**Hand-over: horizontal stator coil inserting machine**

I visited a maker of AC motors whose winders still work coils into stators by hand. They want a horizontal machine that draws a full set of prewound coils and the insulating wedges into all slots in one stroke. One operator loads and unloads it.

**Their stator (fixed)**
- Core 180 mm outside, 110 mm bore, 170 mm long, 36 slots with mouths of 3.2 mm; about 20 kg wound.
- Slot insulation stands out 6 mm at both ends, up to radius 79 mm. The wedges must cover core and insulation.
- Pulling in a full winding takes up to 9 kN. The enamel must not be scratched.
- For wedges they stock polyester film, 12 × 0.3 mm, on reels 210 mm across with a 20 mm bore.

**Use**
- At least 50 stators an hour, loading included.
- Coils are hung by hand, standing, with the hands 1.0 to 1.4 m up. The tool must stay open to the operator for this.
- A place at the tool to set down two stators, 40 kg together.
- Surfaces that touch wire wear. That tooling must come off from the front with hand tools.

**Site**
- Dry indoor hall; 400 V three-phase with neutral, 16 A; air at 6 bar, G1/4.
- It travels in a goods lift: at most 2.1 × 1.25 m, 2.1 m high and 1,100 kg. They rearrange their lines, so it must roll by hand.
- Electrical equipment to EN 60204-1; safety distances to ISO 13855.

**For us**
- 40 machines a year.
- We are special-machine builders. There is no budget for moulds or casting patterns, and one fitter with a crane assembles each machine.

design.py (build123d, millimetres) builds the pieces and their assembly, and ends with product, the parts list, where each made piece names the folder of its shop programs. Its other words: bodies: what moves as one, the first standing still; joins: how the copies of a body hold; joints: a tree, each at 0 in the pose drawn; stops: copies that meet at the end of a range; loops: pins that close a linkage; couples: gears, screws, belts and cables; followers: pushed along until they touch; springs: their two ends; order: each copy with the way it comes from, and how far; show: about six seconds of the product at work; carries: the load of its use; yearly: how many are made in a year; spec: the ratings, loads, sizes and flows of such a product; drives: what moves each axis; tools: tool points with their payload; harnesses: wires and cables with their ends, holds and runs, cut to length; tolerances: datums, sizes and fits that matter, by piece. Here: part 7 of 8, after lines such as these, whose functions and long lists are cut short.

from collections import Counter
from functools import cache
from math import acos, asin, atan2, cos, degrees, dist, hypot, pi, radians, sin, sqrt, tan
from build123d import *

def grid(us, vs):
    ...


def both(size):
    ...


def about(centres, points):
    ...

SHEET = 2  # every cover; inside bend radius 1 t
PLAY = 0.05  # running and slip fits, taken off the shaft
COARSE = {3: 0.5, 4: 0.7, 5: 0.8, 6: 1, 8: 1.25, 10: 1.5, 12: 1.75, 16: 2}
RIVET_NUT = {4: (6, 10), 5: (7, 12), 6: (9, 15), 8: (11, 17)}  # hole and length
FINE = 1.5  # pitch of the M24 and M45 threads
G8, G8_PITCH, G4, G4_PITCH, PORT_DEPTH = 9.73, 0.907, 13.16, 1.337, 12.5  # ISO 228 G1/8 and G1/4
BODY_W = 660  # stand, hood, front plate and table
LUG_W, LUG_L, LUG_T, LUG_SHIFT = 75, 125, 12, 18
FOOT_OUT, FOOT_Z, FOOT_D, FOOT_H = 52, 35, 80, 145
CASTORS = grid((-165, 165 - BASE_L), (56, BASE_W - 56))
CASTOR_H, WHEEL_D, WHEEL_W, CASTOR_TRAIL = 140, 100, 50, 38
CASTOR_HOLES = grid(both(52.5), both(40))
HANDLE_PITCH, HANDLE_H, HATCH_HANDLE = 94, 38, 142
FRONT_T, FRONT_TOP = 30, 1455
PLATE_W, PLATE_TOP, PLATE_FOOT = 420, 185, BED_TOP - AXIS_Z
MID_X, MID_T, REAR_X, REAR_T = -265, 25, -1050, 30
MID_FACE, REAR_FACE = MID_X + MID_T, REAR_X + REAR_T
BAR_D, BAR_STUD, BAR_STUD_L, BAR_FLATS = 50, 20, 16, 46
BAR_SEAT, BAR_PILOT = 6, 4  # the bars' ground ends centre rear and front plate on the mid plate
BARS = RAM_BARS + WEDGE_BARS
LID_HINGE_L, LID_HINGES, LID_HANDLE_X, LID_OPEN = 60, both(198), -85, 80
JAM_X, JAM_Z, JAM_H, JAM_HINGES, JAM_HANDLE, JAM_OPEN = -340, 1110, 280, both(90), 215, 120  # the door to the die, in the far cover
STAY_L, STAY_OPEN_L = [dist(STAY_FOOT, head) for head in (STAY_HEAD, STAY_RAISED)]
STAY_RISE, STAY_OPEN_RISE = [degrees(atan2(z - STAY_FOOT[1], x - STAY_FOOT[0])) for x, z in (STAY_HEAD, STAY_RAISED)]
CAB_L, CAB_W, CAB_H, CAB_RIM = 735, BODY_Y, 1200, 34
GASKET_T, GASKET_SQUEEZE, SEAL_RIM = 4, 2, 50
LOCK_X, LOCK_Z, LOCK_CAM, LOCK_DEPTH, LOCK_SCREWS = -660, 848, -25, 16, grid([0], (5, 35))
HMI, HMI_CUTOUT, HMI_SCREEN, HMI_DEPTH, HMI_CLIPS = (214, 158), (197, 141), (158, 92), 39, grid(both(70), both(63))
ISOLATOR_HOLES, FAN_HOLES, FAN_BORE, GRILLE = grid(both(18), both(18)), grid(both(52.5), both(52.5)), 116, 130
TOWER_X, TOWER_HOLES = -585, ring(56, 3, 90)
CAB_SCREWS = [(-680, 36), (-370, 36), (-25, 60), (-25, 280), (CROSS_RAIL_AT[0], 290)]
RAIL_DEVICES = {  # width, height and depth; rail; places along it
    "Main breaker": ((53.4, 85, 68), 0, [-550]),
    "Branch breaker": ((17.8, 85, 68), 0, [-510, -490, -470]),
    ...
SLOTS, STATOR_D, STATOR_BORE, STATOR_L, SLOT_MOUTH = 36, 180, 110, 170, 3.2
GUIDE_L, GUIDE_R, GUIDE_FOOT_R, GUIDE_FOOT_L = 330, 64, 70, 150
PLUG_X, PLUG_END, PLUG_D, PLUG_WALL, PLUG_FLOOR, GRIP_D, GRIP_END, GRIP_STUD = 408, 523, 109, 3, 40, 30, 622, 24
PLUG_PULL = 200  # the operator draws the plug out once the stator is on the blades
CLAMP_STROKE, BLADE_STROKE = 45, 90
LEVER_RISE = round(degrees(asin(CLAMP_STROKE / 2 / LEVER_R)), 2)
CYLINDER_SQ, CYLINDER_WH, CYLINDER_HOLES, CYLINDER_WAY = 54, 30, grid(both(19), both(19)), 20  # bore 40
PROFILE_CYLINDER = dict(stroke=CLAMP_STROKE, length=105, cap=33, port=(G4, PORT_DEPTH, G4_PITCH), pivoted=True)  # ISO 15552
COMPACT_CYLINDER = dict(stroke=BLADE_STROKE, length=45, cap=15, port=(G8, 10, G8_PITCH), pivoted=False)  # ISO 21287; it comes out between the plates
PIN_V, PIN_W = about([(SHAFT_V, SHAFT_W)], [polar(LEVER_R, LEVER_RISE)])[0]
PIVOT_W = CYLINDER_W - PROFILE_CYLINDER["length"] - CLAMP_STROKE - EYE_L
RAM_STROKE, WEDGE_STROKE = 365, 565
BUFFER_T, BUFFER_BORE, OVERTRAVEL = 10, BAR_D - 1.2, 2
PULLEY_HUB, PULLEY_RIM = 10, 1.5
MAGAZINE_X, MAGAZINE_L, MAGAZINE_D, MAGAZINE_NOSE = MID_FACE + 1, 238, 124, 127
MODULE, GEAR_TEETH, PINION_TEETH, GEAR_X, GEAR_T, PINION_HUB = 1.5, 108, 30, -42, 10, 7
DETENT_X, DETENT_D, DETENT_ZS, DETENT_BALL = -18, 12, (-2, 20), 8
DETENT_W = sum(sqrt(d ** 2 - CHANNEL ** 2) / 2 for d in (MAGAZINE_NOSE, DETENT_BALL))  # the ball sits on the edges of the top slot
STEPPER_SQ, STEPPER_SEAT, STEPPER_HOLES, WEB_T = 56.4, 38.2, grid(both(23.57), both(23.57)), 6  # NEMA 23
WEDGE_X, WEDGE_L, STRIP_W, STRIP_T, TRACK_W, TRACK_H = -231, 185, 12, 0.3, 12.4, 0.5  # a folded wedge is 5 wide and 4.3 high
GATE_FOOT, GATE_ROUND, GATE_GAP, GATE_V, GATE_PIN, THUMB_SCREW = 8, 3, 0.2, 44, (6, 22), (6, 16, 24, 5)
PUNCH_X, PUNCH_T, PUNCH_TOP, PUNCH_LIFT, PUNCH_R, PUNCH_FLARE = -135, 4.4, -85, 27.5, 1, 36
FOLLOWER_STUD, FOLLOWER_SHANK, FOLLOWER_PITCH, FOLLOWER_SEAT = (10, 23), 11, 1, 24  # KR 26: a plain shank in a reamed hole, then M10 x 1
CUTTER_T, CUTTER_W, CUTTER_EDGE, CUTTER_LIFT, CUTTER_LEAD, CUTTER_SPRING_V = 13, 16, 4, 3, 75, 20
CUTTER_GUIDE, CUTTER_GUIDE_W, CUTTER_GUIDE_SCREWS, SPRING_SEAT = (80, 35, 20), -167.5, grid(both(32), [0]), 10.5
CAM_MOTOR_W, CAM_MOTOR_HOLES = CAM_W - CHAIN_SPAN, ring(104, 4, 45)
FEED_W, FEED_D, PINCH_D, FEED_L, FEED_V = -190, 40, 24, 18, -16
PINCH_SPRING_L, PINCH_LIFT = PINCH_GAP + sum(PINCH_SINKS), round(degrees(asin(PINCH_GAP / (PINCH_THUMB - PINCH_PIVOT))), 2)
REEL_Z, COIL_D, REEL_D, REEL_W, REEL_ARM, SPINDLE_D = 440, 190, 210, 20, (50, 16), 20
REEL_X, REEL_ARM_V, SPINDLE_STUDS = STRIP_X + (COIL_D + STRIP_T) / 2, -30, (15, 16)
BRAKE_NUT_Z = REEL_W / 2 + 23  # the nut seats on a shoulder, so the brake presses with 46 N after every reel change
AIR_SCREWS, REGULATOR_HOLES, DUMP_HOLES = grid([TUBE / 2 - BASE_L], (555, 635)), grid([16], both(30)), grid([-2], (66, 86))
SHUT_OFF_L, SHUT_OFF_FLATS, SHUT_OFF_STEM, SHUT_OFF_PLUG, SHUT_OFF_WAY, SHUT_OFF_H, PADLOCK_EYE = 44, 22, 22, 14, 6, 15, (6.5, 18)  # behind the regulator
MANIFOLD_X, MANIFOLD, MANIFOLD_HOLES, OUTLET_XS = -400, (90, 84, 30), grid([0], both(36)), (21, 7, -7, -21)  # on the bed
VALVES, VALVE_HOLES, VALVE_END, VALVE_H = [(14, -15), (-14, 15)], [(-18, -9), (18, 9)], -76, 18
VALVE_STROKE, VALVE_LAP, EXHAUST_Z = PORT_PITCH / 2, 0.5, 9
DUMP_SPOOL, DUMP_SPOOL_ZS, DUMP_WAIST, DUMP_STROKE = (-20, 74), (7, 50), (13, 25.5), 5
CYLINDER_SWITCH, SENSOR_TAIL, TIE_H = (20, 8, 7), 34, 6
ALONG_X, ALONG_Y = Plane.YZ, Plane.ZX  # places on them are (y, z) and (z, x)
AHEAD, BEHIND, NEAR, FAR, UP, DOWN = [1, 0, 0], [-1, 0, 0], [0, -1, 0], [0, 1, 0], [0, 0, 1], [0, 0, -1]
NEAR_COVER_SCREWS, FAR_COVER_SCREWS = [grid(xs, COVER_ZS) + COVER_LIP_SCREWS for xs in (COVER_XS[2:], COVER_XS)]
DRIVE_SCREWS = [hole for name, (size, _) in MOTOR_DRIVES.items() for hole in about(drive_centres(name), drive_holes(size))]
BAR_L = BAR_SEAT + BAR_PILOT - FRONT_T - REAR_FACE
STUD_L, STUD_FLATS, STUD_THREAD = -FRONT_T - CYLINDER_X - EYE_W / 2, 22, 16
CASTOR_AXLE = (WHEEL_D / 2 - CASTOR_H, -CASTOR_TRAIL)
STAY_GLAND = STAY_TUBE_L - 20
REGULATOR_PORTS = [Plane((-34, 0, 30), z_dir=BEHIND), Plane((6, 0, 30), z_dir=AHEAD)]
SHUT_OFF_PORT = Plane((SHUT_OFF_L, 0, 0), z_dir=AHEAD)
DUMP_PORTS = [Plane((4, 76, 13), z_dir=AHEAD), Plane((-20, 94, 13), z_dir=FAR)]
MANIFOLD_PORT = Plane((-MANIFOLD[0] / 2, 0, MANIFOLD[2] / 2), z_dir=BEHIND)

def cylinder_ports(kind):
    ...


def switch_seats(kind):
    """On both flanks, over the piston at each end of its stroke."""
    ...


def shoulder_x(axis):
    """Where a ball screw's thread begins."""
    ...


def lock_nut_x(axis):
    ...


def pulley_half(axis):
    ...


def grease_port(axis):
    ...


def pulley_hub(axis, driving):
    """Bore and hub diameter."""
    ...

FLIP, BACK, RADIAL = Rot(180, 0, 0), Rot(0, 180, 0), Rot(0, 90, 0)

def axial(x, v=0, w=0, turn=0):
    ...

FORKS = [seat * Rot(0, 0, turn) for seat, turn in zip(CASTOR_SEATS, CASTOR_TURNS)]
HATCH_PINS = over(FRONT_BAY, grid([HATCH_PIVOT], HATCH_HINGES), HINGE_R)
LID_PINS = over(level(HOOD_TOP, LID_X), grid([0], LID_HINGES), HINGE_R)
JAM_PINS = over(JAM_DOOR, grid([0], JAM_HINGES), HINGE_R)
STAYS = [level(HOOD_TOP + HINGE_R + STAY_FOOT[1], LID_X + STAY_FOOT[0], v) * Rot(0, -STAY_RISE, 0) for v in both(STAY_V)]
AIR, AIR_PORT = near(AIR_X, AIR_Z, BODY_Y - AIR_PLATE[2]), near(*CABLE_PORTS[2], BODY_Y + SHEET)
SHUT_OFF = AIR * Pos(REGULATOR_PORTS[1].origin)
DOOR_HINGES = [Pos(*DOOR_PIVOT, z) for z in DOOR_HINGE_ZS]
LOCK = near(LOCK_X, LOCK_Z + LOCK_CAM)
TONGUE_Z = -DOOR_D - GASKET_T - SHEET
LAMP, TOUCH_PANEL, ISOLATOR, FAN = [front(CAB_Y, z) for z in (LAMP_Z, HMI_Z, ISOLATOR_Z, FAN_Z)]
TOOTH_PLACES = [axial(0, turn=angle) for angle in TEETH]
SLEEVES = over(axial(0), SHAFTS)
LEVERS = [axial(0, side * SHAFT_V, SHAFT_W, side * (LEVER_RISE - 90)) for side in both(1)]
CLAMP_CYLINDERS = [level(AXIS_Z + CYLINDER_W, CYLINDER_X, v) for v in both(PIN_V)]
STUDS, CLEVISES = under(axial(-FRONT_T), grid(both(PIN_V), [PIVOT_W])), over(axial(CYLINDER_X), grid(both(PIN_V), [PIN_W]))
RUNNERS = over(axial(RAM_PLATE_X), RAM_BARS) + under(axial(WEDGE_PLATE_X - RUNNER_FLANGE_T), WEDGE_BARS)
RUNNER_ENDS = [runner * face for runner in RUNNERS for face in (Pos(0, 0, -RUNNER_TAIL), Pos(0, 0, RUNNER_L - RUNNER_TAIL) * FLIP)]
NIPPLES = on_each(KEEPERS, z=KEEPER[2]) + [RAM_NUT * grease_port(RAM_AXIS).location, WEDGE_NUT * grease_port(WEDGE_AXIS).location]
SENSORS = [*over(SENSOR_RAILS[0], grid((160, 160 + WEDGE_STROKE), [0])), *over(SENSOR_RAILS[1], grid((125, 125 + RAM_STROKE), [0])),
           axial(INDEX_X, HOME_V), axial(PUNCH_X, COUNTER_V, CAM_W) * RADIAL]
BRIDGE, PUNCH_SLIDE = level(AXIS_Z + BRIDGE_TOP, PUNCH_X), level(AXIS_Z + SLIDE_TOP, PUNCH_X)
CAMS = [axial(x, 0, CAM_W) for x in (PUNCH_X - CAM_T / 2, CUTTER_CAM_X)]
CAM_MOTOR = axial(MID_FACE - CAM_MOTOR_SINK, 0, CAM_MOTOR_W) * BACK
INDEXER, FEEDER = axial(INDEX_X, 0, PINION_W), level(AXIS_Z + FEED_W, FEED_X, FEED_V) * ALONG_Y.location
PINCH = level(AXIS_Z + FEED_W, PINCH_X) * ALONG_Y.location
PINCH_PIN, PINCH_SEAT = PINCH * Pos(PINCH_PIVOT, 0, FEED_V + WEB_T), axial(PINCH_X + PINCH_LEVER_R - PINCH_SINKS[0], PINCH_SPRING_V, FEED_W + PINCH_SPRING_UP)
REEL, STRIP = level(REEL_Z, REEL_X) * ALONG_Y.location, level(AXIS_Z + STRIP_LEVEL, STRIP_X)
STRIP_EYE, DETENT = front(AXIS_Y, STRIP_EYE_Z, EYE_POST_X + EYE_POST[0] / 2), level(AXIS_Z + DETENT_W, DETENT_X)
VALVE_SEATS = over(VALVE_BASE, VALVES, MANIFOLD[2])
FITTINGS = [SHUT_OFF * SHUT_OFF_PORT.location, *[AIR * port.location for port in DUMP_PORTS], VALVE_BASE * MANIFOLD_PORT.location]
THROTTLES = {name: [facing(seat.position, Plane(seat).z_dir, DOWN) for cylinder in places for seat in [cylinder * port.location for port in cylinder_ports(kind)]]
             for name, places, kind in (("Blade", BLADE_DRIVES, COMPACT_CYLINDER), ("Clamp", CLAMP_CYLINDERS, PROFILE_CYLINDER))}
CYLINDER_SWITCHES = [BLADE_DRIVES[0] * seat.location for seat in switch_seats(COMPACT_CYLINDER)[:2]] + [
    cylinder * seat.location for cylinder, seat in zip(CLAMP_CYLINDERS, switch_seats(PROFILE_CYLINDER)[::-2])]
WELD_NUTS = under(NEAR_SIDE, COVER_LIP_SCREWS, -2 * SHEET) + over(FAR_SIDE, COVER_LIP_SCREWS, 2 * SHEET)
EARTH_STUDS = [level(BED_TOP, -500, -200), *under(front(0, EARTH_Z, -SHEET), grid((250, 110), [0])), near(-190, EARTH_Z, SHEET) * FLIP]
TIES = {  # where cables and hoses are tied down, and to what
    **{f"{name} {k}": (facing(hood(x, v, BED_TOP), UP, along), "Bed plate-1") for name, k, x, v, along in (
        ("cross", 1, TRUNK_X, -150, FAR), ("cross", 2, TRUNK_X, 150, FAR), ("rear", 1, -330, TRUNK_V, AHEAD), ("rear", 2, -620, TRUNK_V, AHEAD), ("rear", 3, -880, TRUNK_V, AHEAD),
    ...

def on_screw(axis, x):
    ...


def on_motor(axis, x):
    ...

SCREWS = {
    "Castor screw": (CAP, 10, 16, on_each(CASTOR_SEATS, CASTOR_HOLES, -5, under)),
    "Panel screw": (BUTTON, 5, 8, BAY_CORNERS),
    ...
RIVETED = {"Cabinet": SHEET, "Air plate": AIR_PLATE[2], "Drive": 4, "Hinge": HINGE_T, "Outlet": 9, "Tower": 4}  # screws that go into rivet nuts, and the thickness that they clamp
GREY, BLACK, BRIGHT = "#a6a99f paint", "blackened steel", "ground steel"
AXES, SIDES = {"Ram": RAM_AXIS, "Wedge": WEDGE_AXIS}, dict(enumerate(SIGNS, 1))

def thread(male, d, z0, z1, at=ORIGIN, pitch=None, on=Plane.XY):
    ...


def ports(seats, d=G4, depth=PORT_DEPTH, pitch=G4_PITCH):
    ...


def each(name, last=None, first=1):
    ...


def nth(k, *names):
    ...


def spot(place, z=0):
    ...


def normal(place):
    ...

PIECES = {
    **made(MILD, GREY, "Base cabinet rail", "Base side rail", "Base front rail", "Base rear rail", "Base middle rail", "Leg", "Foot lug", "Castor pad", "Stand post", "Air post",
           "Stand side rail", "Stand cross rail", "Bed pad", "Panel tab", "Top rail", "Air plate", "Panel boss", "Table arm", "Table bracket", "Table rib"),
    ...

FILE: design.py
THREADS = {
    "Front plate": thread(False, BAR_STUD, BAR_PILOT - FRONT_T, BAR_PILOT + BAR_STUD_L - FRONT_T, BARS, FINE) + thread(False, 12, -FRONT_T, 20 - FRONT_T, grid(both(PIN_V), [PIVOT_W])),
    "Guide bar": thread(True, BAR_STUD, BAR_L, BAR_L + BAR_STUD_L, pitch=FINE),
    "Pivot stud": thread(True, 12, 0, -STUD_THREAD),
    "Alignment plug": thread(False, 12, PLUG_FLOOR, 0),
    "Plug handle": thread(True, 12, 0, -GRIP_STUD),
    "Reel arm": thread(False, 12, *both(REEL_ARM[1] / 2), on=ALONG_Y),
    "Reel spindle": thread(True, 12, -22, -37) + thread(True, 12, BRAKE_NUT_Z, BRAKE_NUT_Z + SPINDLE_STUDS[1]),
    "Levelling foot": thread(True, 16, 42, FOOT_H),
    "Weld nut": thread(False, 5, 0, 4),
    **{f"{name} rivet nut": thread(False, d, 0, RIVET_NUT[d][1]) for name in RIVETED for d in [SCREWS[f"{name} screw"][1]]},
    "Door magnet": thread(True, 4, 0, -6),
    "Handle": thread(False, 6, 0, 12, grid(both(HANDLE_PITCH / 2), [0])),
    "Foot lug": thread(False, 16, 0, LUG_T, [(0, -FOOT_OUT)]),
    "Touch panel": thread(False, 4, -HMI_DEPTH, 10 - HMI_DEPTH, HMI_CLIPS),
    "Lock case": thread(False, 4, -LOCK_DEPTH, 10 - LOCK_DEPTH, LOCK_SCREWS),
    "Filter regulator": ports(REGULATOR_PORTS) + thread(False, G8, 50, 42, [(-14, 0)], G8_PITCH),
    "Lockout valve": ports([SHUT_OFF_PORT]) + thread(True, G4, 0, -8, pitch=G4_PITCH, on=ALONG_X),
    "Dump valve": ports(DUMP_PORTS),
    "Manifold": ports([MANIFOLD_PORT]) + thread(False, 3, MANIFOLD[2], MANIFOLD[2] - 9, about(VALVES, VALVE_HOLES)),
    **dict.fromkeys(("Air fitting", "Clamp throttle"), thread(True, G4, 0, -8, pitch=G4_PITCH)),
    "Blade throttle": thread(True, G8, 0, -8, pitch=G8_PITCH),
    "Air gauge": thread(True, G8, 50, 43, [(-14, 0)], G8_PITCH),
    "Lock lever": thread(False, 5, TONGUE_Z - 3, TONGUE_Z + 7),
    "Isolator": thread(False, 4, -SHEET, -14, ISOLATOR_HOLES),
    "Mains gland": thread(True, 25, 0, -10, pitch=1.5),
    "Gland nut": thread(False, 25, 0, 6, pitch=1.5),
    **dict.fromkeys(("Power lamp", "Start button", "Reset button", "Emergency stop"), thread(True, 22, 0, -14, pitch=1.5)),
    **dict.fromkeys(("Lamp block", "Contact block"), thread(False, 22, 0, -13, pitch=1.5)),
    "Lock nut": thread(False, 45, 0, 10, pitch=1.5),
    "Blade cylinder": thread(False, 6, 0, -16, CYLINDER_HOLES) + ports(cylinder_ports(COMPACT_CYLINDER), *COMPACT_CYLINDER["port"]) + ports(switch_seats(COMPACT_CYLINDER), 3, 4.5, COARSE[3]),
    "Clamp cylinder": ports(cylinder_ports(PROFILE_CYLINDER)) + ports(switch_seats(PROFILE_CYLINDER), 3, 4.5, COARSE[3]),
    "Blade piston": thread(True, 12, CYLINDER_WH + BLADE_STROKE, CYLINDER_WH + BLADE_STROKE + 24, pitch=1.25),
    **dict.fromkeys(("Sensor", "Strip sensor"), thread(True, 8, 0, -SENSOR_TAIL, pitch=1)),
    **dict.fromkeys(("Sensor nut", "Strip sensor nut"), thread(False, 8, 0, 3, pitch=1)),
    **dict.fromkeys(("Stay foot pin", "Stay head pin"), thread(True, 6, 0, -11)),
    "Detent body": thread(True, DETENT_D, *DETENT_ZS[::-1]),
    "Cam follower": thread(True, FOLLOWER_STUD[0], -FOLLOWER_SHANK, -FOLLOWER_STUD[1], pitch=FOLLOWER_PITCH),
    "Sprocket": thread(False, 6, 17.5, 7.5, [(0, 12)], on=ALONG_X),
    "Cam motor case": thread(False, 6, 0, -16, CAM_MOTOR_HOLES),
    "Grease nipple": thread(True, 6, 0, -5),
    "Pinch pin": thread(True, 6, 0, -WEB_T),
    "Brake nut": thread(False, 12, 0, 10),
    "Gate screw": thread(True, THUMB_SCREW[0], 0, -THUMB_SCREW[1]),
}
for name, axis in AXES.items():
    nut_z = lock_nut_x(axis) - shoulder_x(axis)
    THREADS[f"{name} ball screw"] = thread(True, axis["journal"], nut_z, nut_z - axis["lock_nut"][2] - 2, pitch=axis["journal"] / 20)
    THREADS[f"{name} ball nut"] = ports([grease_port(axis)], 6, 8, COARSE[6])
    THREADS[f"{name} lock nut"] = thread(False, axis["journal"], 0, axis["lock_nut"][2], pitch=axis["journal"] / 20)
    for k, wheel in enumerate(("screw", "motor")):
        THREADS[f"{name} {wheel} pulley"] = thread(False, 6, *[d / 2 for d in pulley_hub(axis, k)[::-1]], [(0, pulley_half(axis) + PULLEY_HUB / 2)], on=ALONG_X)
for name, threads in THREADS.items():
    PIECES[name]["threads"] = threads
for name in ("Stator core", "Slot cuffs", "End turns", "Lead end turns", "Stator leads", "Strip reel", "Wedge strip"):
    PIECES[name]["prop"] = True
for name in ("Quill circlip", "Pin circlip", "Wave washer", "Wedge strip"):
    PIECES[name]["flexible"] = True
for name in ("Tool flange screw", "Sleeve screw", "Fan screw", "Outlet screw", "Pad screw"):
    PIECES[name]["finish"] = BLACK

BODIES = {
    "frame": ["Bed plate-1"],
    "ram": nth(1, "Ram carriage", "Ram", "Ram buffer", "Ram bolt", "Stripper", "Stripper bolt", "Ram ball nut") + each("Runner", 2) + each("Runner bush", 4) + each("Runner screw", 8)
           + each("Wiper", 4) + each("Ram nut screw") + ["Grease nipple-3"],
    "wedge pusher": nth(1, "Wedge carriage", "Rod plate", "Wedge ball nut") + each("Runner", 4, 3) + each("Runner bush", 8, 5) + each("Runner screw", 16, 9)
                    + each("Wiper", 8, 5) + each("Wedge nut screw") + each("Rod plate screw") + each("Push rod", SLOTS) + ["Grease nipple-4"],
    "blades": nth(1, "Hollow rod", "Blade plate", "Lock nut", "Blade holder", "Blade ring") + ["Lock nut-4"] + each("Holder pin", 2) + each("Ram bush", 2) + each("Blade piston", 2) + each("Piston nut", 2)
              + each("Blade", SLOTS) + each("Blade dowel", SLOTS),
    "plug": nth(1, "Alignment plug", "Pilot fin", "Plug handle"),
    "magazine": nth(1, "Magazine", "Index gear") + each("Magazine bearing outer", 2),
    "detent": ["Detent ball-1"],
    "index motor": nth(1, "Geared stepper shaft", "Index pinion", "Stepper set screw"),
    "feed roller": nth(1, "Feed roller", "Stepper shaft") + ["Stepper set screw-2"],
    "pinch lever": nth(1, "Pinch lever", "Roller dowel"),
    "pinch roller": ["Pinch roller-1"],
    "reel": ["Strip reel-1"],
    "camshaft": nth(1, "Camshaft", "Punch cam", "Cutter cam", "Sprocket", "Sprocket key", "Sprocket set screw") + each("Cam key", 2) + each("Cam set screw") + each("Cam bearing inner", 2),
    "cam motor": ["Cam motor shaft-1"] + nth(2, "Sprocket", "Sprocket set screw"),
    "punch": nth(1, "Punch slide", "Wedge punch", "Cam follower") + each("Slide bush", 2) + each("Punch screw"),
    "cutter": ["Cutter slide-1", "Strip cutter-1", "Cam follower-2"] + each("Cutter screw"),
    "cabinet door": nth(1, "Cabinet door", "Lock case", "Lock bracket") + each("Door knuckle", 2) + each("Clip screw", 6, 5) + ["Earth stud-4"],
    "lock": nth(1, "Lock lever", "Lock tongue", "Lock screw"),
    "reel door": nth(1, "Reel door", "Handle") + each("Reel door leaf", 2) + each("Hinge screw", 8, 5) + each("Hinge rivet nut", 8, 5) + each("Handle screw", 2),
    "lid": ["Lid-1", "Lid magnet-1", "Handle-2"] + each("Lid leaf", 2) + each("Hinge screw", 16, 13) + each("Hinge rivet nut", 16, 13) + each("Handle screw", 4, 3)
           + each("Lid lug", 2) + each("Stay head pin", 2) + ["Magnet lug-1"] + each("Magnet screw", 2),
    "jam door": ["Jam door-1", "Jam door magnet-1", "Magnet lug-2", "Handle-3"] + each("Jam door leaf", 2) + each("Hinge screw", 24, 21) + each("Hinge rivet nut", 24, 21)
                + each("Handle screw", 6, 5) + each("Magnet screw", 4, 3),
    "air lockout": ["Lockout lever-1"],
    "main switch": ["Isolator knob-1"],
    "fan": ["Fan rotor-1"],
    "dump valve": ["Dump spool-1"],
    "blade valve": ["Valve spool-1"],
    "clamp valve": ["Valve spool-2"],
}


def joint(body, kind, place, axis, travel=None, on="frame", **more):
    return {"name": body, "type": kind, "on": on, "moves": body, "at": spot(place), "axis": axis, **({"range": travel} if travel else {}), **more}


JOINTS = [  # the three inserting slides are nested: the controller keeps the pusher ahead of the ram, and short of the blade plate until BLADES_OUT is made
    joint("ram", "slide", RUNNERS[0], AHEAD, [-OVERTRAVEL, RAM_STROKE + OVERTRAVEL], after={"blades": BLADE_STROKE, "wedge pusher": WEDGE_STROKE}),
    joint("wedge pusher", "slide", RUNNERS[2], AHEAD, [-OVERTRAVEL, WEDGE_STROKE + OVERTRAVEL], after={"blades": BLADE_STROKE}),
    joint("blades", "slide", axial(MID_FACE), AHEAD, [0, BLADE_STROKE]),
    joint("plug", "slide", axial(PLUG_X), AHEAD, [0, PLUG_PULL], on="blades", loose=True),
    joint("magazine", "hinge", axial(MAGAZINE_X), AHEAD),
    joint("detent", "slide", DETENT, UP, [0, round((MAGAZINE_NOSE + DETENT_BALL) / 2 - DETENT_W + PLAY, 2)]),
    joint("index motor", "hinge", INDEXER, AHEAD),
    joint("feed roller", "hinge", FEEDER, NEAR),
    joint("pinch lever", "hinge", PINCH_PIN, FAR, [0, PINCH_LIFT]),
    joint("pinch roller", "hinge", PINCH, NEAR, on="pinch lever"),
    joint("reel", "hinge", REEL, FAR, holds_by=["Brake washer-1", "Strip reel-1"]),
    joint("camshaft", "hinge", CAMS[0], AHEAD),
    joint("cam motor", "hinge", CAM_MOTOR, AHEAD),
    joint("punch", "slide", PUNCH_SLIDE, UP, [0, PUNCH_LIFT]),
    joint("cutter", "slide", axial(MID_FACE + CUTTER_T / 2, 0, CUTTER_GUIDE_W), UP, [0, CUTTER_LIFT]),
    joint("cabinet door", "hinge", DOOR_HINGES[0], UP, [0, 205], after={"lock": 90}),
    joint("lock", "hinge", LOCK, FAR, [0, 90], on="cabinet door"),  # the lever swings out of its case before it turns
    joint("reel door", "hinge", HATCH_PINS[0], DOWN, [0, 95]),  # the door magnet keeps it shut
    joint("lid", "hinge", LID_PINS[0], NEAR, [0, LID_OPEN], holds_by="hand"),  # two gas springs carry it from 25 degrees up, and end its travel
    joint("jam door", "hinge", JAM_PINS[0], UP, [0, JAM_OPEN]),  # the magnetic catch keeps it shut
    joint("air lockout", "hinge", SHUT_OFF * Pos(SHUT_OFF_STEM, 0), FAR, [0, 90]),
    joint("main switch", "hinge", ISOLATOR, AHEAD, [0, 90]),
    joint("fan", "hinge", FAN * Pos(0, 0, -15), AHEAD),
    joint("dump valve", "slide", AIR * Pos(*DUMP_SPOOL, DUMP_WAIST[1]), FAR, [0, DUMP_STROKE]),
    *[joint(name, "slide", seat * Pos(0, 0, VALVE_H / 2), BEHIND, list(both(VALVE_STROKE))) for name, seat in zip(("blade valve", "clamp valve"), VALVE_SEATS)],
]
COUPLES = [
    {"follows": "index motor", "drive": "magazine", "ratio": -GEAR_TEETH / PINION_TEETH, "between": ["Index pinion-1", "Index gear-1"]},
    {"follows": "cam motor", "drive": "camshaft", "between": ["Sprocket-2", "Sprocket-1"], "belt": "Chain-1"},
    {"follows": "pinch roller", "drive": "feed roller", "between": ["Pinch roller-1", "Feed roller-1"], "friction": True},
]
DRIVES = [  # screws at 0.9 efficiency; air at 6 bar, and 7 for the peak
    {"joint": "ram", "by": nth(1, "Ram motor case", "Ram motor shaft"), "rated": 12000, "peak": 18000, "speed": 220},  # the runners' friction leaves 10 kN for the coils
    {"joint": "wedge pusher", "by": nth(1, "Wedge motor case", "Wedge motor shaft"), "rated": 2700, "peak": 5400, "speed": 250},  # limited to 500 N while the rods stand long, until the wedges reach the core
    {"joint": "blades", "by": nth(1, "Blade cylinder", "Blade piston"), "rated": 1260, "peak": 1500, "speed": 200},
    {"joint": "magazine", "by": nth(1, "Geared stepper case", "Geared stepper shaft"), "rated": 10, "peak": 16, "speed": 180},  # 18:1 in all; the load has 3 times the rotor's inertia
    {"joint": "feed roller", "by": nth(1, "Stepper case", "Stepper shaft"), "rated": 0.7, "peak": 1.2, "speed": 2400},  # on ramps of 3 m/s2, which the braked reel follows
    {"joint": "camshaft", "by": nth(1, "Cam motor case", "Cam motor shaft"), "rated": 18, "peak": 20, "speed": 270},  # folding a wedge takes up to 550 N, or 16 N m
    {"joint": "fan", "by": nth(1, "Fan frame", "Fan rotor"), "rated": 0.008, "peak": 0.015, "speed": 15000},
    {"joint": "dump valve", "by": nth(1, "Dump valve", "Dump spool"), "rated": 20, "peak": 30, "speed": 300},
    {"joint": "blade valve", "by": nth(1, "Solenoid valve", "Valve spool"), "rated": 20, "peak": 30, "speed": 300},
    {"joint": "clamp valve", "by": nth(2, "Solenoid valve", "Valve spool"), "rated": 20, "peak": 30, "speed": 300},
]
LOOPS = []
for (name, axis), slide in zip(AXES.items(), ("ram", "wedge pusher")):
    screw, motor = f"{name.lower()} screw", f"{name.lower()} motor"
    BODIES[screw] = [f"{name} {part}-1" for part in ("ball screw", "support inner", "bearing inner", "lock nut", "key", "screw pulley", "pulley screw")]
    BODIES[motor] = [f"{name} motor shaft-1", f"{name} motor pulley-1", f"{name} pulley screw-2"]
    JOINTS += [joint(screw, "hinge", on_screw(axis, REAR_X), AHEAD), joint(motor, "hinge", on_motor(axis, REAR_X), AHEAD)]
    COUPLES += [{"follows": screw, "drive": slide, "ratio": -360 / axis["lead"], "between": [f"{name} ball screw-1", f"{name} ball nut-1"], "unit": True},
                {"follows": motor, "drive": screw, "between": [f"{name} motor pulley-1", f"{name} screw pulley-1"], "belt": f"{name} belt-1"}]
for k, side in SIDES.items():
    arm, cylinder, piston = f"{side} arm", f"{side} cylinder", f"{side} clamp"
    BODIES[arm] = [f"{side.title()} clamp arm-1", f"Lock nut-{k + 1}", *nth(k, "Clamp shaft", "Clamp pad", "Clamp lever", "Lever key"),
                   *each("Pinch screw", 2 * k, 2 * k - 1), *each("Pad screw", 2 * k, 2 * k - 1)]
    BODIES[cylinder] = nth(k, "Clamp cylinder") + each("Clamp throttle", 2 * k, 2 * k - 1) + nth(k + 2, "Cylinder switch", "Cylinder switch screw")
    BODIES[piston] = nth(k, "Clamp piston", "Clevis pin", "Pin circlip")
    JOINTS += [joint(arm, "hinge", SLEEVES[k - 1], AHEAD if side == "near" else BEHIND, [0, 2 * LEVER_RISE]), joint(cylinder, "hinge", STUDS[k - 1], AHEAD, [-2, 2]),
               joint(piston, "slide", CLAMP_CYLINDERS[k - 1], DOWN, [0, CLAMP_STROKE], on=cylinder)]
    LOOPS.append({"between": [piston, arm], "at": spot(CLEVISES[k - 1]), "axis": AHEAD})
    DRIVES.append({"joint": piston, "by": nth(k, "Clamp cylinder", "Clamp piston"), "rated": 630, "peak": 750, "speed": 150})
for (k, side), stay in zip(SIDES.items(), STAYS):
    tube, rod = f"{side} stay", f"{side} stay rod"
    BODIES[tube], BODIES[rod] = nth(k, "Gas spring tube"), nth(k, "Gas spring rod")
    JOINTS += [joint(tube, "hinge", stay, NEAR, [0, round(STAY_OPEN_RISE - STAY_RISE, 2)]),
               joint(rod, "slide", stay * Pos(STAY_GLAND, 0), normal(stay * RADIAL), [0, round(STAY_OPEN_L - STAY_L, 2)], on=tube)]
    LOOPS.append({"between": [rod, "lid"], "at": spot(stay * Pos(STAY_L, 0)), "axis": NEAR})
for k, fork in enumerate(FORKS, 1):
    BODIES[f"castor {k}"], BODIES[f"wheel {k}"] = nth(k, "Castor fork"), nth(k, "Castor wheel")
    axle = fork * ALONG_Y.location * Pos(*CASTOR_AXLE)
    JOINTS += [joint(f"castor {k}", "hinge", fork, UP), joint(f"wheel {k}", "hinge", axle, normal(axle), on=f"castor {k}")]


def joined(how, one, *others):
    return [[one, other, how] for other in others]


def paired(how, names, others):
    return [[name, other, how] for name, other in zip(names, others)]


def twice(names):
    return [name for name in names for _ in range(2)]


LONG_RAILS, END_RAILS = nth(1, "Base cabinet rail", "Base middle rail", "Base side rail"), nth(1, "Base front rail", "Base rear rail")
UPRIGHTS = ["Stand post-1", "Stand post-2", "Air post-1", "Stand post-3"]
DUCTS, DUCT_COVERS = each("Duct", 4) + nth(1, "Power duct", "Signal duct", "Field duct"), each("Duct cover", 4) + each("Riser cover", 2) + ["Field duct cover-1"]
ON_RAILS = [(copy, f"DIN rail-{rail + 1}") for name, (_, rail, xs) in RAIL_DEVICES.items() for copy in each(name, len(xs))]
JOINS = [  # nuts are projection welded, earth studs arc welded, the rest MAG; bought bushes, wipers, dowels and inner rings get their grip from their own tolerance
    *[join for rail in END_RAILS + ["Base floor-1"] for join in joined("weld", rail, *LONG_RAILS)],
    *joined("weld", "Base floor-1", *END_RAILS),
    *joined("weld", "Base cross rail-1", *LONG_RAILS[:2]),
    *paired("weld", 2 * LONG_RAILS[::2], each("Castor pad", 4)),
    *paired("weld", each("Leg", 4), twice(END_RAILS)),
    *paired("weld", each("Foot lug", 4), each("Leg", 4)),
    *paired("weld", UPRIGHTS, twice(END_RAILS)),
    *paired("weld", UPRIGHTS, twice(each("Stand cross rail", 2))),
    *paired("weld", UPRIGHTS, 2 * each("Stand side rail", 2)),
    *paired("weld", each("Bed pad", 2), each("Stand side rail", 2)),
    *paired("weld", each("Panel tab", 12), twice([UPRIGHTS[k] for k in (0, 1, 3, 2, 2)]) + nth(1, "Base middle rail", "Stand side rail")),
    *paired("weld", each("Panel tab", 20, 13), twice(UPRIGHTS[1::2] + nth(1, "Near button box", "Far button box"))),
    *joined("weld", "Cabinet shell-1", *nth(1, "Cabinet floor", "Cabinet roof", "Seal frame"), *each("Panel boss", 4), *each("Frame knuckle", 2)),
    *joined("weld", "Cabinet door-1", *each("Door knuckle", 2)),
    *paired("press", each("Door hinge pin", 2), each("Frame knuckle", 2)),
    *[join for k in SIDES for join in paired("weld", nth(k, "Table arm", "Table rib", "Table rib"), nth(k, "Table bracket", "Table bracket", "Table arm"))],
    *joined("weld", "Rear cover-1", *each("Weld nut", 4)),
    *paired("crimp", twice(nth(1, "Base cabinet rail", "Base front rail")) + ["Base cross rail-1"], each("Cabinet rivet nut", len(CAB_SCREWS))),  # rivet nuts are upset behind the wall
    *joined("crimp", "Air post-1", *each("Air plate rivet nut", len(AIR_SCREWS))),
    *joined("crimp", "Mounting plate-1", *each("Drive rivet nut", len(DRIVE_SCREWS))),
    *paired("crimp", twice(twice(nth(1, "Stand front panel", "Reel door", "Top cover", "Lid", "Far cover", "Jam door"))), each("Hinge rivet nut", 24)),
    *joined("crimp", "Cabinet shell-1", *each("Outlet rivet nut", len(FAN_HOLES))),
    *joined("crimp", "Cabinet roof-1", *each("Tower rivet nut", len(TOWER_HOLES))),
    *joined("weld", "Table tray-1", *each("Table arm", 2)),
    *joined("weld", "Table cross bar-1", "Table tray-1", *each("Table arm", 2)),
    *joined("weld", "Lid-1", *each("Lid lug", 2)),
    *paired("weld", nth(1, "Lid", "Jam door"), each("Magnet lug", 2)),
    *paired("weld", nth(1, "Near button box", "Far button box"), each("Start shroud", 2)),
    ["Panel tab-21", "Strip tube-1", "weld"],
    ["Pilot fin-1", "Alignment plug-1", "glue"],
    *paired("weld", nth(1, "Bed plate", "Cabinet shell", "Cabinet shell", "Cabinet door"), each("Earth stud", 4)),
    *paired("glue", [on for _, on in TIES.values()], each("Tie mount", len(TIES))),
    ["Door gasket-1", "Seal frame-1", "glue"],
    ["Table mat-1", "Table tray-1", "glue"],
    ["Stator core-1", "Table mat-1", "rests"],
    ["Panel glass-1", "Touch panel-1", "glue"],
    *paired("snap", each("Pin circlip", 2), each("Clevis pin", 2)),
    *[[device, rail, "snap"] for device, rail in ON_RAILS],
    *paired("snap", DUCT_COVERS, DUCTS),
    *paired("clamp", each("Stop collar", 2), each("Guide bar", 2)),
    *paired("press", each("Buffer", 8), 2 * each("Guide bar", 4)),
    *paired("clamp", nth(1, "Near clamp arm", "Far clamp arm"), each("Clamp shaft", 2)),
    *paired("press", each("Runner bush", 8), twice(each("Runner", 4))),
    *paired("press", each("Wiper", 10), twice(each("Runner", 4)) + each("Clamp sleeve", 2)),
    *joined("press", "Front plate-1", "Tool dowel-1", "Foot dowel-1", *each("Sleeve grommet", 2)),
    *joined("press", "Mid plate-1", "Rod guide dowel-1", *each("Bridge dowel", 2)),
    ["Ram buffer-1", "Ram-1", "press"],
    *joined("press", "Bed plate-1", *each("Plate dowel", 4)),
    *paired("press", twice(nth(1, "Mid plate", "Rear plate")), each("Plate dowel", 4)),
    *paired("press", each("Sleeve bush", 4), twice(each("Clamp sleeve", 2))),
    *joined("press", "Quill-1", *each("Quill bush", 2), *each("Magazine bearing inner", 2)),
    *joined("press", "Magazine-1", "Index gear-1", *each("Magazine bearing outer", 2)),
    *joined("press", "Hollow rod-1", *each("Holder pin", 2), *each("Ram bush", 2)),
    *joined("press", "Blade holder-1", "Blade ring-1", *each("Blade dowel", SLOTS)),
    *joined("press", "Die bridge-1", *each("Die post", 2), *each("Die dowel", 2), *each("Gate pin", 2), *each("Bridge dowel", 4)),
    *joined("press", "Pinch lever-1", "Roller dowel-1"),
    *joined("press", "Punch slide-1", *each("Slide bush", 2)),
    *joined("press", "Camshaft-1", *each("Cam bearing inner", 2)),
    *[[f"{name} bearing inner-1", f"{name} ball screw-1", "press"] for name in AXES],
    *joined("press", "Mid plate-1", *[f"{name} bearing outer-1" for name in AXES]),
]


def put(way, travel, *names):
    return {"put": list(names), "from": way, "travel": travel}


def listed(names):
    return names if isinstance(names, list) else [names]


def lead(name, *moves):
    return {"put": listed(name), "path": [list(move) for move in moves]}


def through_door(name, ahead):
    """From the inside of the cabinet's front or rear wall."""
    return lead(name, (ahead, 0, 0), (0, -CAB_W - 50, 0))


def fit(name, last=None, first=1):
    """Screws go in along their axes; those that point the same way in one step."""
    _, _, length, seats = SCREWS[name]
    ways = {}
    for copy, seat in zip(each(name, last, first), seats[first - 1:]):
        ways.setdefault(tuple(normal(seat)), []).append(copy)
    return [put(list(way), length + 15, *names) for way, names in ways.items()]


def unit(name, first, *steps, way, travel):
    """Built on the bench, then put in as one."""
    return [{"group": name, "steps": [{"put": listed(first)}, *steps]}, put(way, travel, "@" + name)]


def seated(name, seats, *numbers):
    return [put(normal(seats[k - 1]), 20, f"{name}-{k}") for k in numbers]


def stick(piece):
    """The tie mounts of a piece."""
    return seated("Tie mount", [seat for seat, _ in TIES.values()], *[k for k, (_, on) in enumerate(TIES.values(), 1) if on.startswith(piece)])


def cylinder_unit(kind, k, switches, **way_in):
    steps = seated(f"{kind} throttle", THROTTLES[kind], 2 * k - 1, 2 * k) + [step for n in switches for step in seated("Cylinder switch", CYLINDER_SWITCHES, n) + fit("Cylinder switch screw", n, n)]
    return unit(f"{kind.lower()} cylinder {k}", nth(k, f"{kind} cylinder", f"{kind} piston"), *steps, **way_in)


def sensor(k):
    way = normal(SENSORS[k - 1])
    return [put(way, 36, f"Sensor-{k}"), put([-c for c in way], 36, f"Sensor nut-{k}")]


def carriage_steps(name, first):
    steps = []
    for k in (first, first + 1):
        way = normal(RUNNERS[k - 1])
        steps += [put(BEHIND, 120, f"Runner-{k}"), put([-c for c in way], 50, f"Runner bush-{2 * k - 1}"), put(way, 50, f"Runner bush-{2 * k}"),
                  put([-c for c in way], 10, f"Wiper-{2 * k - 1}"), put(way, 10, f"Wiper-{2 * k}")]
    return steps + fit("Runner screw", 4 * first + 4, 4 * first - 3) + [
        put(BEHIND if name == "Ram" else AHEAD, 900, f"{name} ball screw-1", f"{name} ball nut-1"), *fit(f"{name} nut screw"),
        put(AHEAD, 30, f"{name} bearing inner-1", f"{name} bearing outer-1")]


def drive_steps(name):
    k = list(AXES).index(name) + 1
    return [put(BEHIND, 70, f"{name} lock nut-1"), put(normal(on_screw(AXES[name], 0) * Rot(-90, 0, 0)), 10, f"{name} key-1"),
            put(BEHIND, 60, f"{name} screw pulley-1"),
            *unit(f"{name} servo", f"{name} motor plate-1", put(AHEAD, 80, f"{name} motor case-1", f"{name} motor shaft-1"), *fit(f"{name} motor screw"), way=BEHIND, travel=250),
            *fit(f"{name} take-up screw"), put(BEHIND, 20, f"Jack block-{k}"), *fit("Jack block screw", 2 * k, 2 * k - 1), *fit("Jack screw", k, k),
            put(BEHIND, 60, f"{name} motor pulley-1"), *fit(f"{name} pulley screw"), {"put": [f"{name} belt-1"], "in_place": "wound"}]


def clamp_steps(k):
    sleeve, shaft, keeper, washer, lever, lever_key, stud, pin, clip, pad = nth(
        k, "Clamp sleeve", "Clamp shaft", "Shaft keeper", "Thrust washer", "Clamp lever", "Lever key", "Pivot stud", "Clevis pin", "Pin circlip", "Clamp pad")
    pair = (2 * k, 2 * k - 1)
    return [*unit(f"sleeve {k}", sleeve, put(BEHIND, 45, f"Sleeve bush-{2 * k - 1}"), put(AHEAD, 50, f"Sleeve bush-{2 * k}"), put(AHEAD, 10, f"Wiper-{len(RUNNER_ENDS) + k}"),
                  way=AHEAD, travel=60),
            *fit("Sleeve screw", 3 * k, 3 * k - 2),
            put(AHEAD, 400, shaft), put(UP, 30, keeper), *fit("Keeper screw", *pair), put(BEHIND, 60, washer), put(normal(LEVERS[k - 1] * Rot(-90, 0, 0)), 15, lever_key), put(BEHIND, 30, stud),
            *unit(f"clamp drive {k}", lever, *cylinder_unit("Clamp", k, [k + 2], way=DOWN, travel=60), put(AHEAD, 40, pin), put(BEHIND, 10, clip), way=BEHIND, travel=70),
            put(BEHIND, 20, f"Lock nut-{k + 1}"), put(BEHIND, 10, f"Pin circlip-{k + 2}"),
            *unit(f"arm {k}", f"{SIDES[k].title()} clamp arm-1", put(BEHIND, 20, pad), *fit("Pad screw", *pair), way=AHEAD, travel=160), *fit("Pinch screw", *pair)]


def table_steps(k):
    buttons = [f"Start button-{k}", f"Reset button-{k}"] + ["Emergency stop-1"] * (k - 1)
    blocks = [f"Contact block-{n}" for n in (k, k + 2, 5)][:len(buttons)]
    return unit(f"button box {k}", f"{SIDES[k].title()} button box-1", put(DOWN, 40, *each("Panel tab", 16 + 2 * k, 15 + 2 * k)), put(UP, 40, f"Start shroud-{k}"),
                lead(buttons[0], (0, 0, 16), (80, 0, 0)), put(UP, 30, *buttons[1:]), put(DOWN, 110, *blocks), way=UP, travel=40)


FEED_TURN = round(degrees(2 * WEDGE_L / FEED_D))  # one wedge of strip
TOOTH_WAYS = [normal(tooth * RADIAL) for tooth in TOOTH_PLACES]
ORDER = [  # the endless belts are laid on with the motors slack, and the chain is closed by its link
    {"put": ["Base middle rail-1"]}, put(AHEAD, 80, "Base front rail-1"), put(BEHIND, 80, "Base rear rail-1"), put(NEAR, 80, "Base cabinet rail-1"), put(FAR, 80, "Base side rail-1"),
    put(UP, 120, "Base cross rail-1"), put(DOWN, 30, "Base floor-1"), put(DOWN, 30, *each("Leg", 4), *each("Castor pad", 4)), put(DOWN, 30, *each("Foot lug", 4)),
    put(UP, 50, *UPRIGHTS), put(UP, 80, *each("Stand side rail", 2)), put(UP, 80, *each("Stand cross rail", 2)), put(UP, 30, *each("Bed pad", 2)),
    *[put(way, 30, *each("Panel tab", 4 * k, 4 * k - 3)) for k, way in enumerate((AHEAD, BEHIND, NEAR, FAR), 1)],
    *[put(DOWN, 60, *nth(k, "Castor plate", "Castor fork", "Castor wheel")) for k in range(1, 5)],
    *[lead(f"Castor screw-{k}", (0, 0, -22), (0.6 * u, 0.6 * v, 0), (0, 0, -CASTOR_H)) for k, (u, v) in enumerate(len(CASTORS) * CASTOR_HOLES, 1)],
    put(DOWN, 100, *each("Levelling foot", 4)), put(UP, 90, *each("Foot nut", 4)),
    put(UP, 30, *each("Cabinet rivet nut", len(CAB_SCREWS))), put(NEAR, 30, *each("Air plate rivet nut", len(AIR_SCREWS))),
    *unit(
        "working unit", "Mid plate-1", put(BEHIND, 40, "Rod guide-1"), put(BEHIND, 40, "Rod guide dowel-1"), *fit("Rod guide screw"), *stick("Mid plate"),
        put(AHEAD, 250, "Magazine shroud-1"), put(AHEAD, 250, *each("Shroud screw")),
        # under the bench press: a tube through the magazine backs the rear inner ring as the quill goes in, and a flat sleeve pushes both rings of the front bearing
        *unit("magazine", "Magazine-1", put(BEHIND, 220, "Index gear-1"), put(BEHIND, 30, *nth(1, "Magazine bearing inner", "Magazine bearing outer")),
              *unit("quill", "Quill-1", put(BEHIND, 45, "Quill bush-1"), put(AHEAD, 45, "Quill bush-2"), way=BEHIND, travel=250),
              put(AHEAD, 30, *nth(2, "Magazine bearing inner", "Magazine bearing outer")), put(AHEAD, 20, "Quill circlip-1"), way=AHEAD, travel=250),
        *fit("Quill screw"),
        *unit("die set", "Die bridge-1", put(DOWN, 30, *each("Die post", 2)), put(UP, 30, "Forming die-1"), put(DOWN, 130, *each("Die dowel", 2), *each("Die screw")),
              put(UP, 30, *each("Gate pin", 2)), put(UP, 30, "Die gate-1"), put(UP, 40, *each("Gate screw", 2)), put(DOWN, 120, *each("Punch spring", 2)),
              *unit("punch", "Punch slide-1", put(UP, 30, *each("Slide bush", 2)), put(UP, 30, "Wedge punch-1"), *fit("Punch screw"), put(AHEAD, 20, "Cam follower-1"), way=DOWN, travel=150),
              way=DOWN, travel=60),
        *fit("Bridge rear screw"), put(BEHIND, 50, *each("Bridge dowel", 2)), put(AHEAD, 50, *each("Bridge dowel", 4, 3)),
        *unit("cutter", "Cutter slide-1", put(AHEAD, 20, "Strip cutter-1", "Cam follower-2"), *fit("Cutter screw"),
              put(UP, 20, *each("Cutter spring", 2)), put(UP, 120, "Cutter guide-1"), way=DOWN, travel=160),
        *[lead(f"Cutter guide screw-{k}", (32, 0, 0), (0, side * PLATE_W / 2, 0)) for k, side in zip(SIDES, both(1))],
        *unit("camshaft", "Camshaft-1", put(UP, 15, "Cam key-1"), put(AHEAD, 140, "Punch cam-1"), put(UP, 15, "Cam key-2"), put(BEHIND, 100, "Cutter cam-1"), *fit("Cam set screw"),
              put(AHEAD, 20, *nth(1, "Cam bearing inner", "Cam bearing outer")), put(BEHIND, 60, *nth(2, "Cam bearing inner", "Cam bearing outer")), way=AHEAD, travel=60),
        *cylinder_unit("Blade", 1, [1, 2], way=AHEAD, travel=260), *cylinder_unit("Blade", 2, [], way=AHEAD, travel=260), *fit("Blade cylinder screw"),
        put(AHEAD, 70, *nth(1, "Cam motor case", "Cam motor shaft")), *fit("Cam motor screw"),
        *unit("front plate", "Front plate-1", put(BEHIND, 40, "Foot block-1", "Wave washer-1"), put(AHEAD, 60, "Foot dowel-1"), *fit("Front plate screw"), way=AHEAD, travel=60), *fit("Bridge front screw"),
        *unit("home sensor", "Home bracket-1", *sensor(5), way=UP, travel=300), *unit("cam sensor", "Counter bracket-1", *sensor(6), way=NEAR, travel=320), *fit("Sensor bracket screw"),
        *unit("indexer", "Index bracket-1", put(BEHIND, 30, *nth(1, "Geared stepper case", "Geared stepper shaft")), put(BEHIND, 120, *each("Stepper screw", 4)),
              put(AHEAD, 30, "Index pinion-1"), *fit("Stepper set screw", 1), way=UP, travel=200),
        *fit("Index bracket screw"), put(BEHIND, 20, *each("Switch spacer", 4), "Jam door catch-1"), put(BEHIND, 20, *nth(1, "Lid switch", "Jam door switch")),
        *fit("Lid switch screw"), *fit("Catch screw"), *stick("Blade cylinder"), *stick("Front plate"),
        put(BEHIND, 280, *each("Guide bar", 4)), *clamp_steps(1), *clamp_steps(2),  # the front plate stays on the crane until the bars are in
        put(UP, 10, "Sprocket key-1"), put(BEHIND, 40, *each("Sprocket", 2)), *fit("Sprocket set screw"), {"put": ["Chain-1"], "in_place": "wound"},
        put(BEHIND, 40, *each("Guard spacer", 2)), put(BEHIND, 40, "Chain guard-1"), *fit("Chain guard screw"),
        put(BEHIND, 30, "Strip chute-1", "Pinch spring-1"), *fit("Chute screw"),
        *unit("feeder", "Feed bracket-1", put(NEAR, 100, *nth(1, "Stepper case", "Stepper shaft")), *fit("Stepper screw", 8, 5), put(FAR, 30, "Feed roller-1"), *fit("Stepper set screw", 2, 2),
              *unit("pinch lever", "Pinch lever-1", put(NEAR, 30, "Roller dowel-1"), put(NEAR, 30, "Pinch roller-1"), way=FAR, travel=30), put(FAR, 50, "Pinch pin-1"), way=BEHIND, travel=60),
        *fit("Feed bracket screw"),
        put(BEHIND, 600, *each("Stop collar", 2)), put(BEHIND, 780, *each("Buffer", 8, 5)),
        *unit("blade drive", "Hollow rod-1", put(BEHIND, 40, "Ram bush-1"), put(AHEAD, 40, "Ram bush-2"), put(UP, 20, "Holder pin-2"), put(BEHIND, 40, "Blade plate-1"), put(BEHIND, 20, "Lock nut-1"), way=BEHIND, travel=1100),
        put(BEHIND, 20, *each("Piston nut", 2)),
        *unit("wedge pusher", "Wedge carriage-1", *unit("push rods", "Rod plate-1", put(BEHIND, 660, *each("Push rod", SLOTS)), way=AHEAD, travel=30), *fit("Rod plate screw"),
              *carriage_steps("Wedge", 3), way=BEHIND, travel=820),
        *unit("ram", "Ram carriage-1", put(AHEAD, 30, "Ram-1"), *fit("Ram bolt"), put(AHEAD, 1100, "Ram buffer-1"), *carriage_steps("Ram", 1), way=BEHIND, travel=1280),
        put(BEHIND, 30, *each("Buffer", 4)),
        *unit("rear plate", "Rear plate-1", *[step for name in AXES for step in (put(AHEAD, 50, f"{name} support-1", f"{name} support inner-1"), *fit(f"{name} support screw"))], way=BEHIND, travel=150),
        *seated("Grease nipple", NIPPLES, 1, 2, 3, 4), *fit("Guide bar screw"), *drive_steps("Wedge"), *drive_steps("Ram"),
        *[step for k in SIDES for step in unit(f"sensor rail {k}", f"Sensor rail-{k}", *sensor(2 * k - 1), *sensor(2 * k), way=FAR, travel=130)], *fit("Sensor rail screw"), *stick("Sensor rail"),
        *unit("bed", "Bed plate-1", put(UP, 30, "Earth stud-1"), put(UP, 30, "Manifold-1"), *fit("Manifold screw"), *[put(UP, 30, *nth(k, "Solenoid valve", "Valve spool")) for k in (1, 2)],
              *fit("Valve screw"), *seated("Air fitting", FITTINGS, 4), *stick("Bed plate"), put(DOWN, 30, "Reel arm-1"), *fit("Reel arm screw"), put(FAR, 30, "Reel spindle-1"),
              *unit("strip sensor", "Sensor post-1", put(AHEAD, 40, "Strip sensor-1"), put(BEHIND, 40, "Strip sensor nut-1"), way=UP, travel=100), *fit("Sensor post screw"),
              *unit("strip tube", "Strip tube-1", put(FAR, 20, "Panel tab-21"), way=DOWN, travel=360), *fit("Strip tube screw"),
              put(DOWN, 30, "Bed cover-1"), *fit("Bed cover screw"), way=DOWN, travel=80),
        *fit("Upright screw"), *[lead(f"Foot block screw-{k}", (0, 0, 66), (0, side * BODY_W / 2, 0)) for k, side in zip(SIDES, both(1))], put(DOWN, 40, *each("Plate dowel", 4)),
        way=UP, travel=300),
    *fit("Bed screw"),
    *[put(FAR, 80, name) for name in nth(1, "Strip reel", "Brake washer", "Brake spring", "Brake nut")], {"put": ["Wedge strip-1"], "in_place": "threaded"},
    put(UP, 20, "Holder pin-1"), put(AHEAD, 60, "Tool dowel-1"),
    *unit("tool flange", "Tool flange-1", put(UP, 80, *nth(1, "Detent body", "Detent ball")), way=AHEAD, travel=700), *fit("Tool flange screw"),
    *unit("tool", "Guide housing-1", put(BEHIND, GUIDE_L + 10, *each("Wedge guide", SLOTS)),
          *unit("blade pack", "Blade holder-1", *[put(way, 15, f"{name}-{k}") for name in ("Blade dowel", "Blade") for k, way in enumerate(TOOTH_WAYS, 1)],
                put(BEHIND, 40, "Blade ring-1"), way=AHEAD, travel=350),
          way=AHEAD, travel=700),
    *fit("Tool change screw"), put(AHEAD, 420, "Lock nut-4"), put(AHEAD, 320, "Stripper-1"), put(AHEAD, 320, "Stripper bolt-1"),
    *unit("plug", "Alignment plug-1", put(FAR, 20, "Pilot fin-1"), put(AHEAD, 120, "Plug handle-1"), way=AHEAD, travel=260),
    put(AHEAD, 40, "Card plate-1", *each("Sleeve grommet", 2)), *fit("Card screw"),
    *unit("table", "Table tray-1", put(DOWN, 20, *each("Table arm", 2)), put(DOWN, 20, *each("Table bracket", 2)), put(DOWN, 100, *each("Table rib", 2)),
          put(DOWN, 100, "Table cross bar-1"), *stick("Table arm"), way=AHEAD, travel=60),
    *fit("Table screw"), put(UP, 40, "Table mat-1"), *table_steps(1), *table_steps(2), *fit("Button box screw"),
    put(UP, 60, *each("Top rail", 2)), *fit("Top rail screw"),
    *unit("rear cover", "Rear cover-1", *seated("Weld nut", WELD_NUTS, 1, 2, 3, 4), way=BEHIND, travel=50), *fit("Rear cover screw"),
    put(NEAR, 40, "Near cover-1"), *fit("Side cover screw", len(NEAR_COVER_SCREWS)),
    *unit("front panel", "Stand front panel-1", put(AHEAD, 20, "Door magnet-1"), put(BEHIND, 20, "Magnet nut-1"), put(AHEAD, 20, *each("Hinge rivet nut", 4)),
          *unit("reel door", "Reel door-1", put(AHEAD, 20, "Handle-1"), *fit("Handle screw", 2), put(NEAR, 20, *each("Hinge rivet nut", 8, 5)),
                *[put(NEAR, 20, *nth(k, "Reel door hinge", "Reel door leaf")) for k in SIDES], *fit("Hinge screw", 8, 5), way=AHEAD, travel=40),
          *fit("Hinge screw", 4), way=AHEAD, travel=30),
    put(BEHIND, 30, "Stand rear panel-1"), put(NEAR, 30, "Stand near panel-1"), put(FAR, 30, "Stand far panel-1"), *fit("Panel screw"),
    put(NEAR, 30, "Air plate-1"), *fit("Air plate screw"),
    *unit("air unit", "Filter regulator-1", put(AHEAD, 30, *nth(1, "Lockout valve", "Lockout lever")), put(NEAR, 30, "Air gauge-1"), way=NEAR, travel=30), *fit("Air unit screw"),
    put(NEAR, 80, "Dump valve-1", "Dump spool-1"), *fit("Dump valve screw"), *seated("Air fitting", FITTINGS, 1, 2, 3),
    *unit("cabinet", "Cabinet shell-1", put(NEAR, 30, *each("Panel boss", 4), *each("Frame knuckle", 2)), *seated("Earth stud", EARTH_STUDS, 2, 3),
          put(DOWN, 50, "Cabinet floor-1"), put(UP, CAB_H + 20, "Seal frame-1"), put(UP, 50, "Cabinet roof-1"), put(NEAR, 40, "Door gasket-1"), way=NEAR, travel=420),
    *[lead(f"Tie mount-{k}", [80 * c for c in normal(seat)], (0, -CAB_W, 0)) for k, (seat, on) in enumerate(TIES.values(), 1) if on.startswith("Cabinet")],
    *[lead(f"Cabinet screw-{k}", (0, 0, 90), (-CAB_L / 3 - x, 0, 0), (0, -CAB_W, 0)) for k, (x, _) in enumerate(CAB_SCREWS, 1)], put(NEAR, CAB_W + 20, *each("Grommet", 2), "Air grommet-1"),
    *unit("controls", "Mounting plate-1", put(NEAR, 30, *each("Drive rivet nut", len(DRIVE_SCREWS))), put(NEAR, 30, *each("DIN rail", 3), *DUCTS), *fit("Rail and duct screw"),
          put(NEAR, 80, *nth(1, "Ram amplifier", "Wedge amplifier"), *each("Step driver", 2)), *fit("Drive screw"),
          *[put(NEAR, 130, *[device for device, _ in ON_RAILS[k::3]]) for k in range(3)], way=NEAR, travel=340),
    *fit("Mounting plate screw"),
    put(AHEAD, 20, "Legend plate-1"), put(AHEAD, 30, "Power lamp-1"), through_door("Lamp block-1", -70), put(AHEAD, 60, *nth(1, "Touch panel", "Panel glass")),
    *[lead(each(name, 4), (-30, 0, 0), (0, -20, 0), (-40, 0, 0), (0, -CAB_W, 0)) for name in ("Panel clip", "Clip screw")],
    through_door("Isolator-1", -70), put(AHEAD, 20, "Isolator frame-1"), *fit("Isolator screw"), put(AHEAD, 20, "Isolator plate-1"), put(AHEAD, 30, "Isolator knob-1"),
    through_door(nth(1, "Fan frame", "Fan rotor"), -70), put(AHEAD, 20, "Filter grille-1"), *fit("Fan screw"), through_door(each("Fan nut", 4), -70),
    put(BEHIND, 20, *each("Outlet rivet nut", len(FAN_HOLES))), put(UP, 20, *each("Tower rivet nut", len(TOWER_HOLES))),
    put(BEHIND, 20, "Filter grille-2"), *fit("Outlet screw"), put(BEHIND, 30, "Mains gland-1"), through_door("Gland nut-1", 60),
    put(UP, 60, *nth(1, "Tower pole", "Tower lamps")), *[lead(f"Tower screw-{k}", (0, 0, 60), (2 * u, 2 * v, 0), (0, 0, 400)) for k, (u, v) in enumerate(TOWER_HOLES, 1)],
    put(NEAR, CAB_W, *DUCT_COVERS),
    {"group": "cabinet door", "steps": [
        {"put": ["Cabinet door-1"]}, put(NEAR, 20, *each("Door knuckle", 2)), put(FAR, 20, "Earth stud-4"), put(NEAR, 30, *nth(1, "Lock case", "Lock lever")),
        put(FAR, 30, "Lock bracket-1"), *fit("Clip screw", 6, 5), put(FAR, 20, "Lock tongue-1"), *fit("Lock screw")]},
    {**lead("@cabinet door", (25, 0, 0), (0, -80, 0)), "turn": {"at": [SEAL_RIM - CAB_L, -TONGUE_Z, 0], "axis": DOWN, "angle": 3}},
    put(UP, 70, *each("Door hinge pin", 2)),
    *unit("hood top", "Top cover-1", put(UP, 20, *each("Hinge rivet nut", 12, 9)), *[put(UP, 20, *nth(k, "Lid hinge", "Lid leaf")) for k in SIDES], *fit("Hinge screw", 12, 9),
          *unit("lid", "Lid-1", put(DOWN, 40, *each("Lid lug", 2), "Magnet lug-1"), put(UP, 20, "Handle-2"), *fit("Handle screw", 4, 3),
                put(DOWN, 40, "Lid magnet-1"), *fit("Magnet screw", 2), put(UP, 20, *each("Hinge rivet nut", 16, 13)),
                *[put(way, 40, *nth(k, *names)) for k, way in zip(SIDES, (FAR, NEAR)) for names in (("Gas spring tube", "Gas spring rod"), ["Stay head pin"])], way=AHEAD, travel=50),
          *fit("Hinge screw", 16, 13), way=UP, travel=50),
    *fit("Top cover screw"),
    *[step for k, side in zip(SIDES, both(1)) for step in (lead(f"Stay spacer-{k}", (0, 0, -30), (0, BODY_W, 0)), lead(f"Stay foot pin-{k}", (0, -45 * side, 0), (0, 0, -30), (0, BODY_W, 0)))],

    *unit("far cover", "Far cover-1", put(FAR, 20, *each("Hinge rivet nut", 20, 17)), *[put(FAR, 20, *nth(k, "Jam door hinge", "Jam door leaf")) for k in SIDES], *fit("Hinge screw", 20, 17),
          *unit("jam door", "Jam door-1", put(NEAR, 30, "Magnet lug-2"), put(FAR, 20, "Handle-3"), *fit("Handle screw", 6, 5),
                put(NEAR, 40, "Jam door magnet-1"), *fit("Magnet screw", 4, 3), put(FAR, 20, *each("Hinge rivet nut", 24, 21)), way=NEAR, travel=60),
          *fit("Hinge screw", 24, 21), way=FAR, travel=60),
    *fit("Side cover screw", first=len(NEAR_COVER_SCREWS) + 1),
    put(UP, 40, "Stator core-1", *each("Slot cuffs", 2), *nth(1, "End turns", "Lead end turns", "Stator leads")),
]
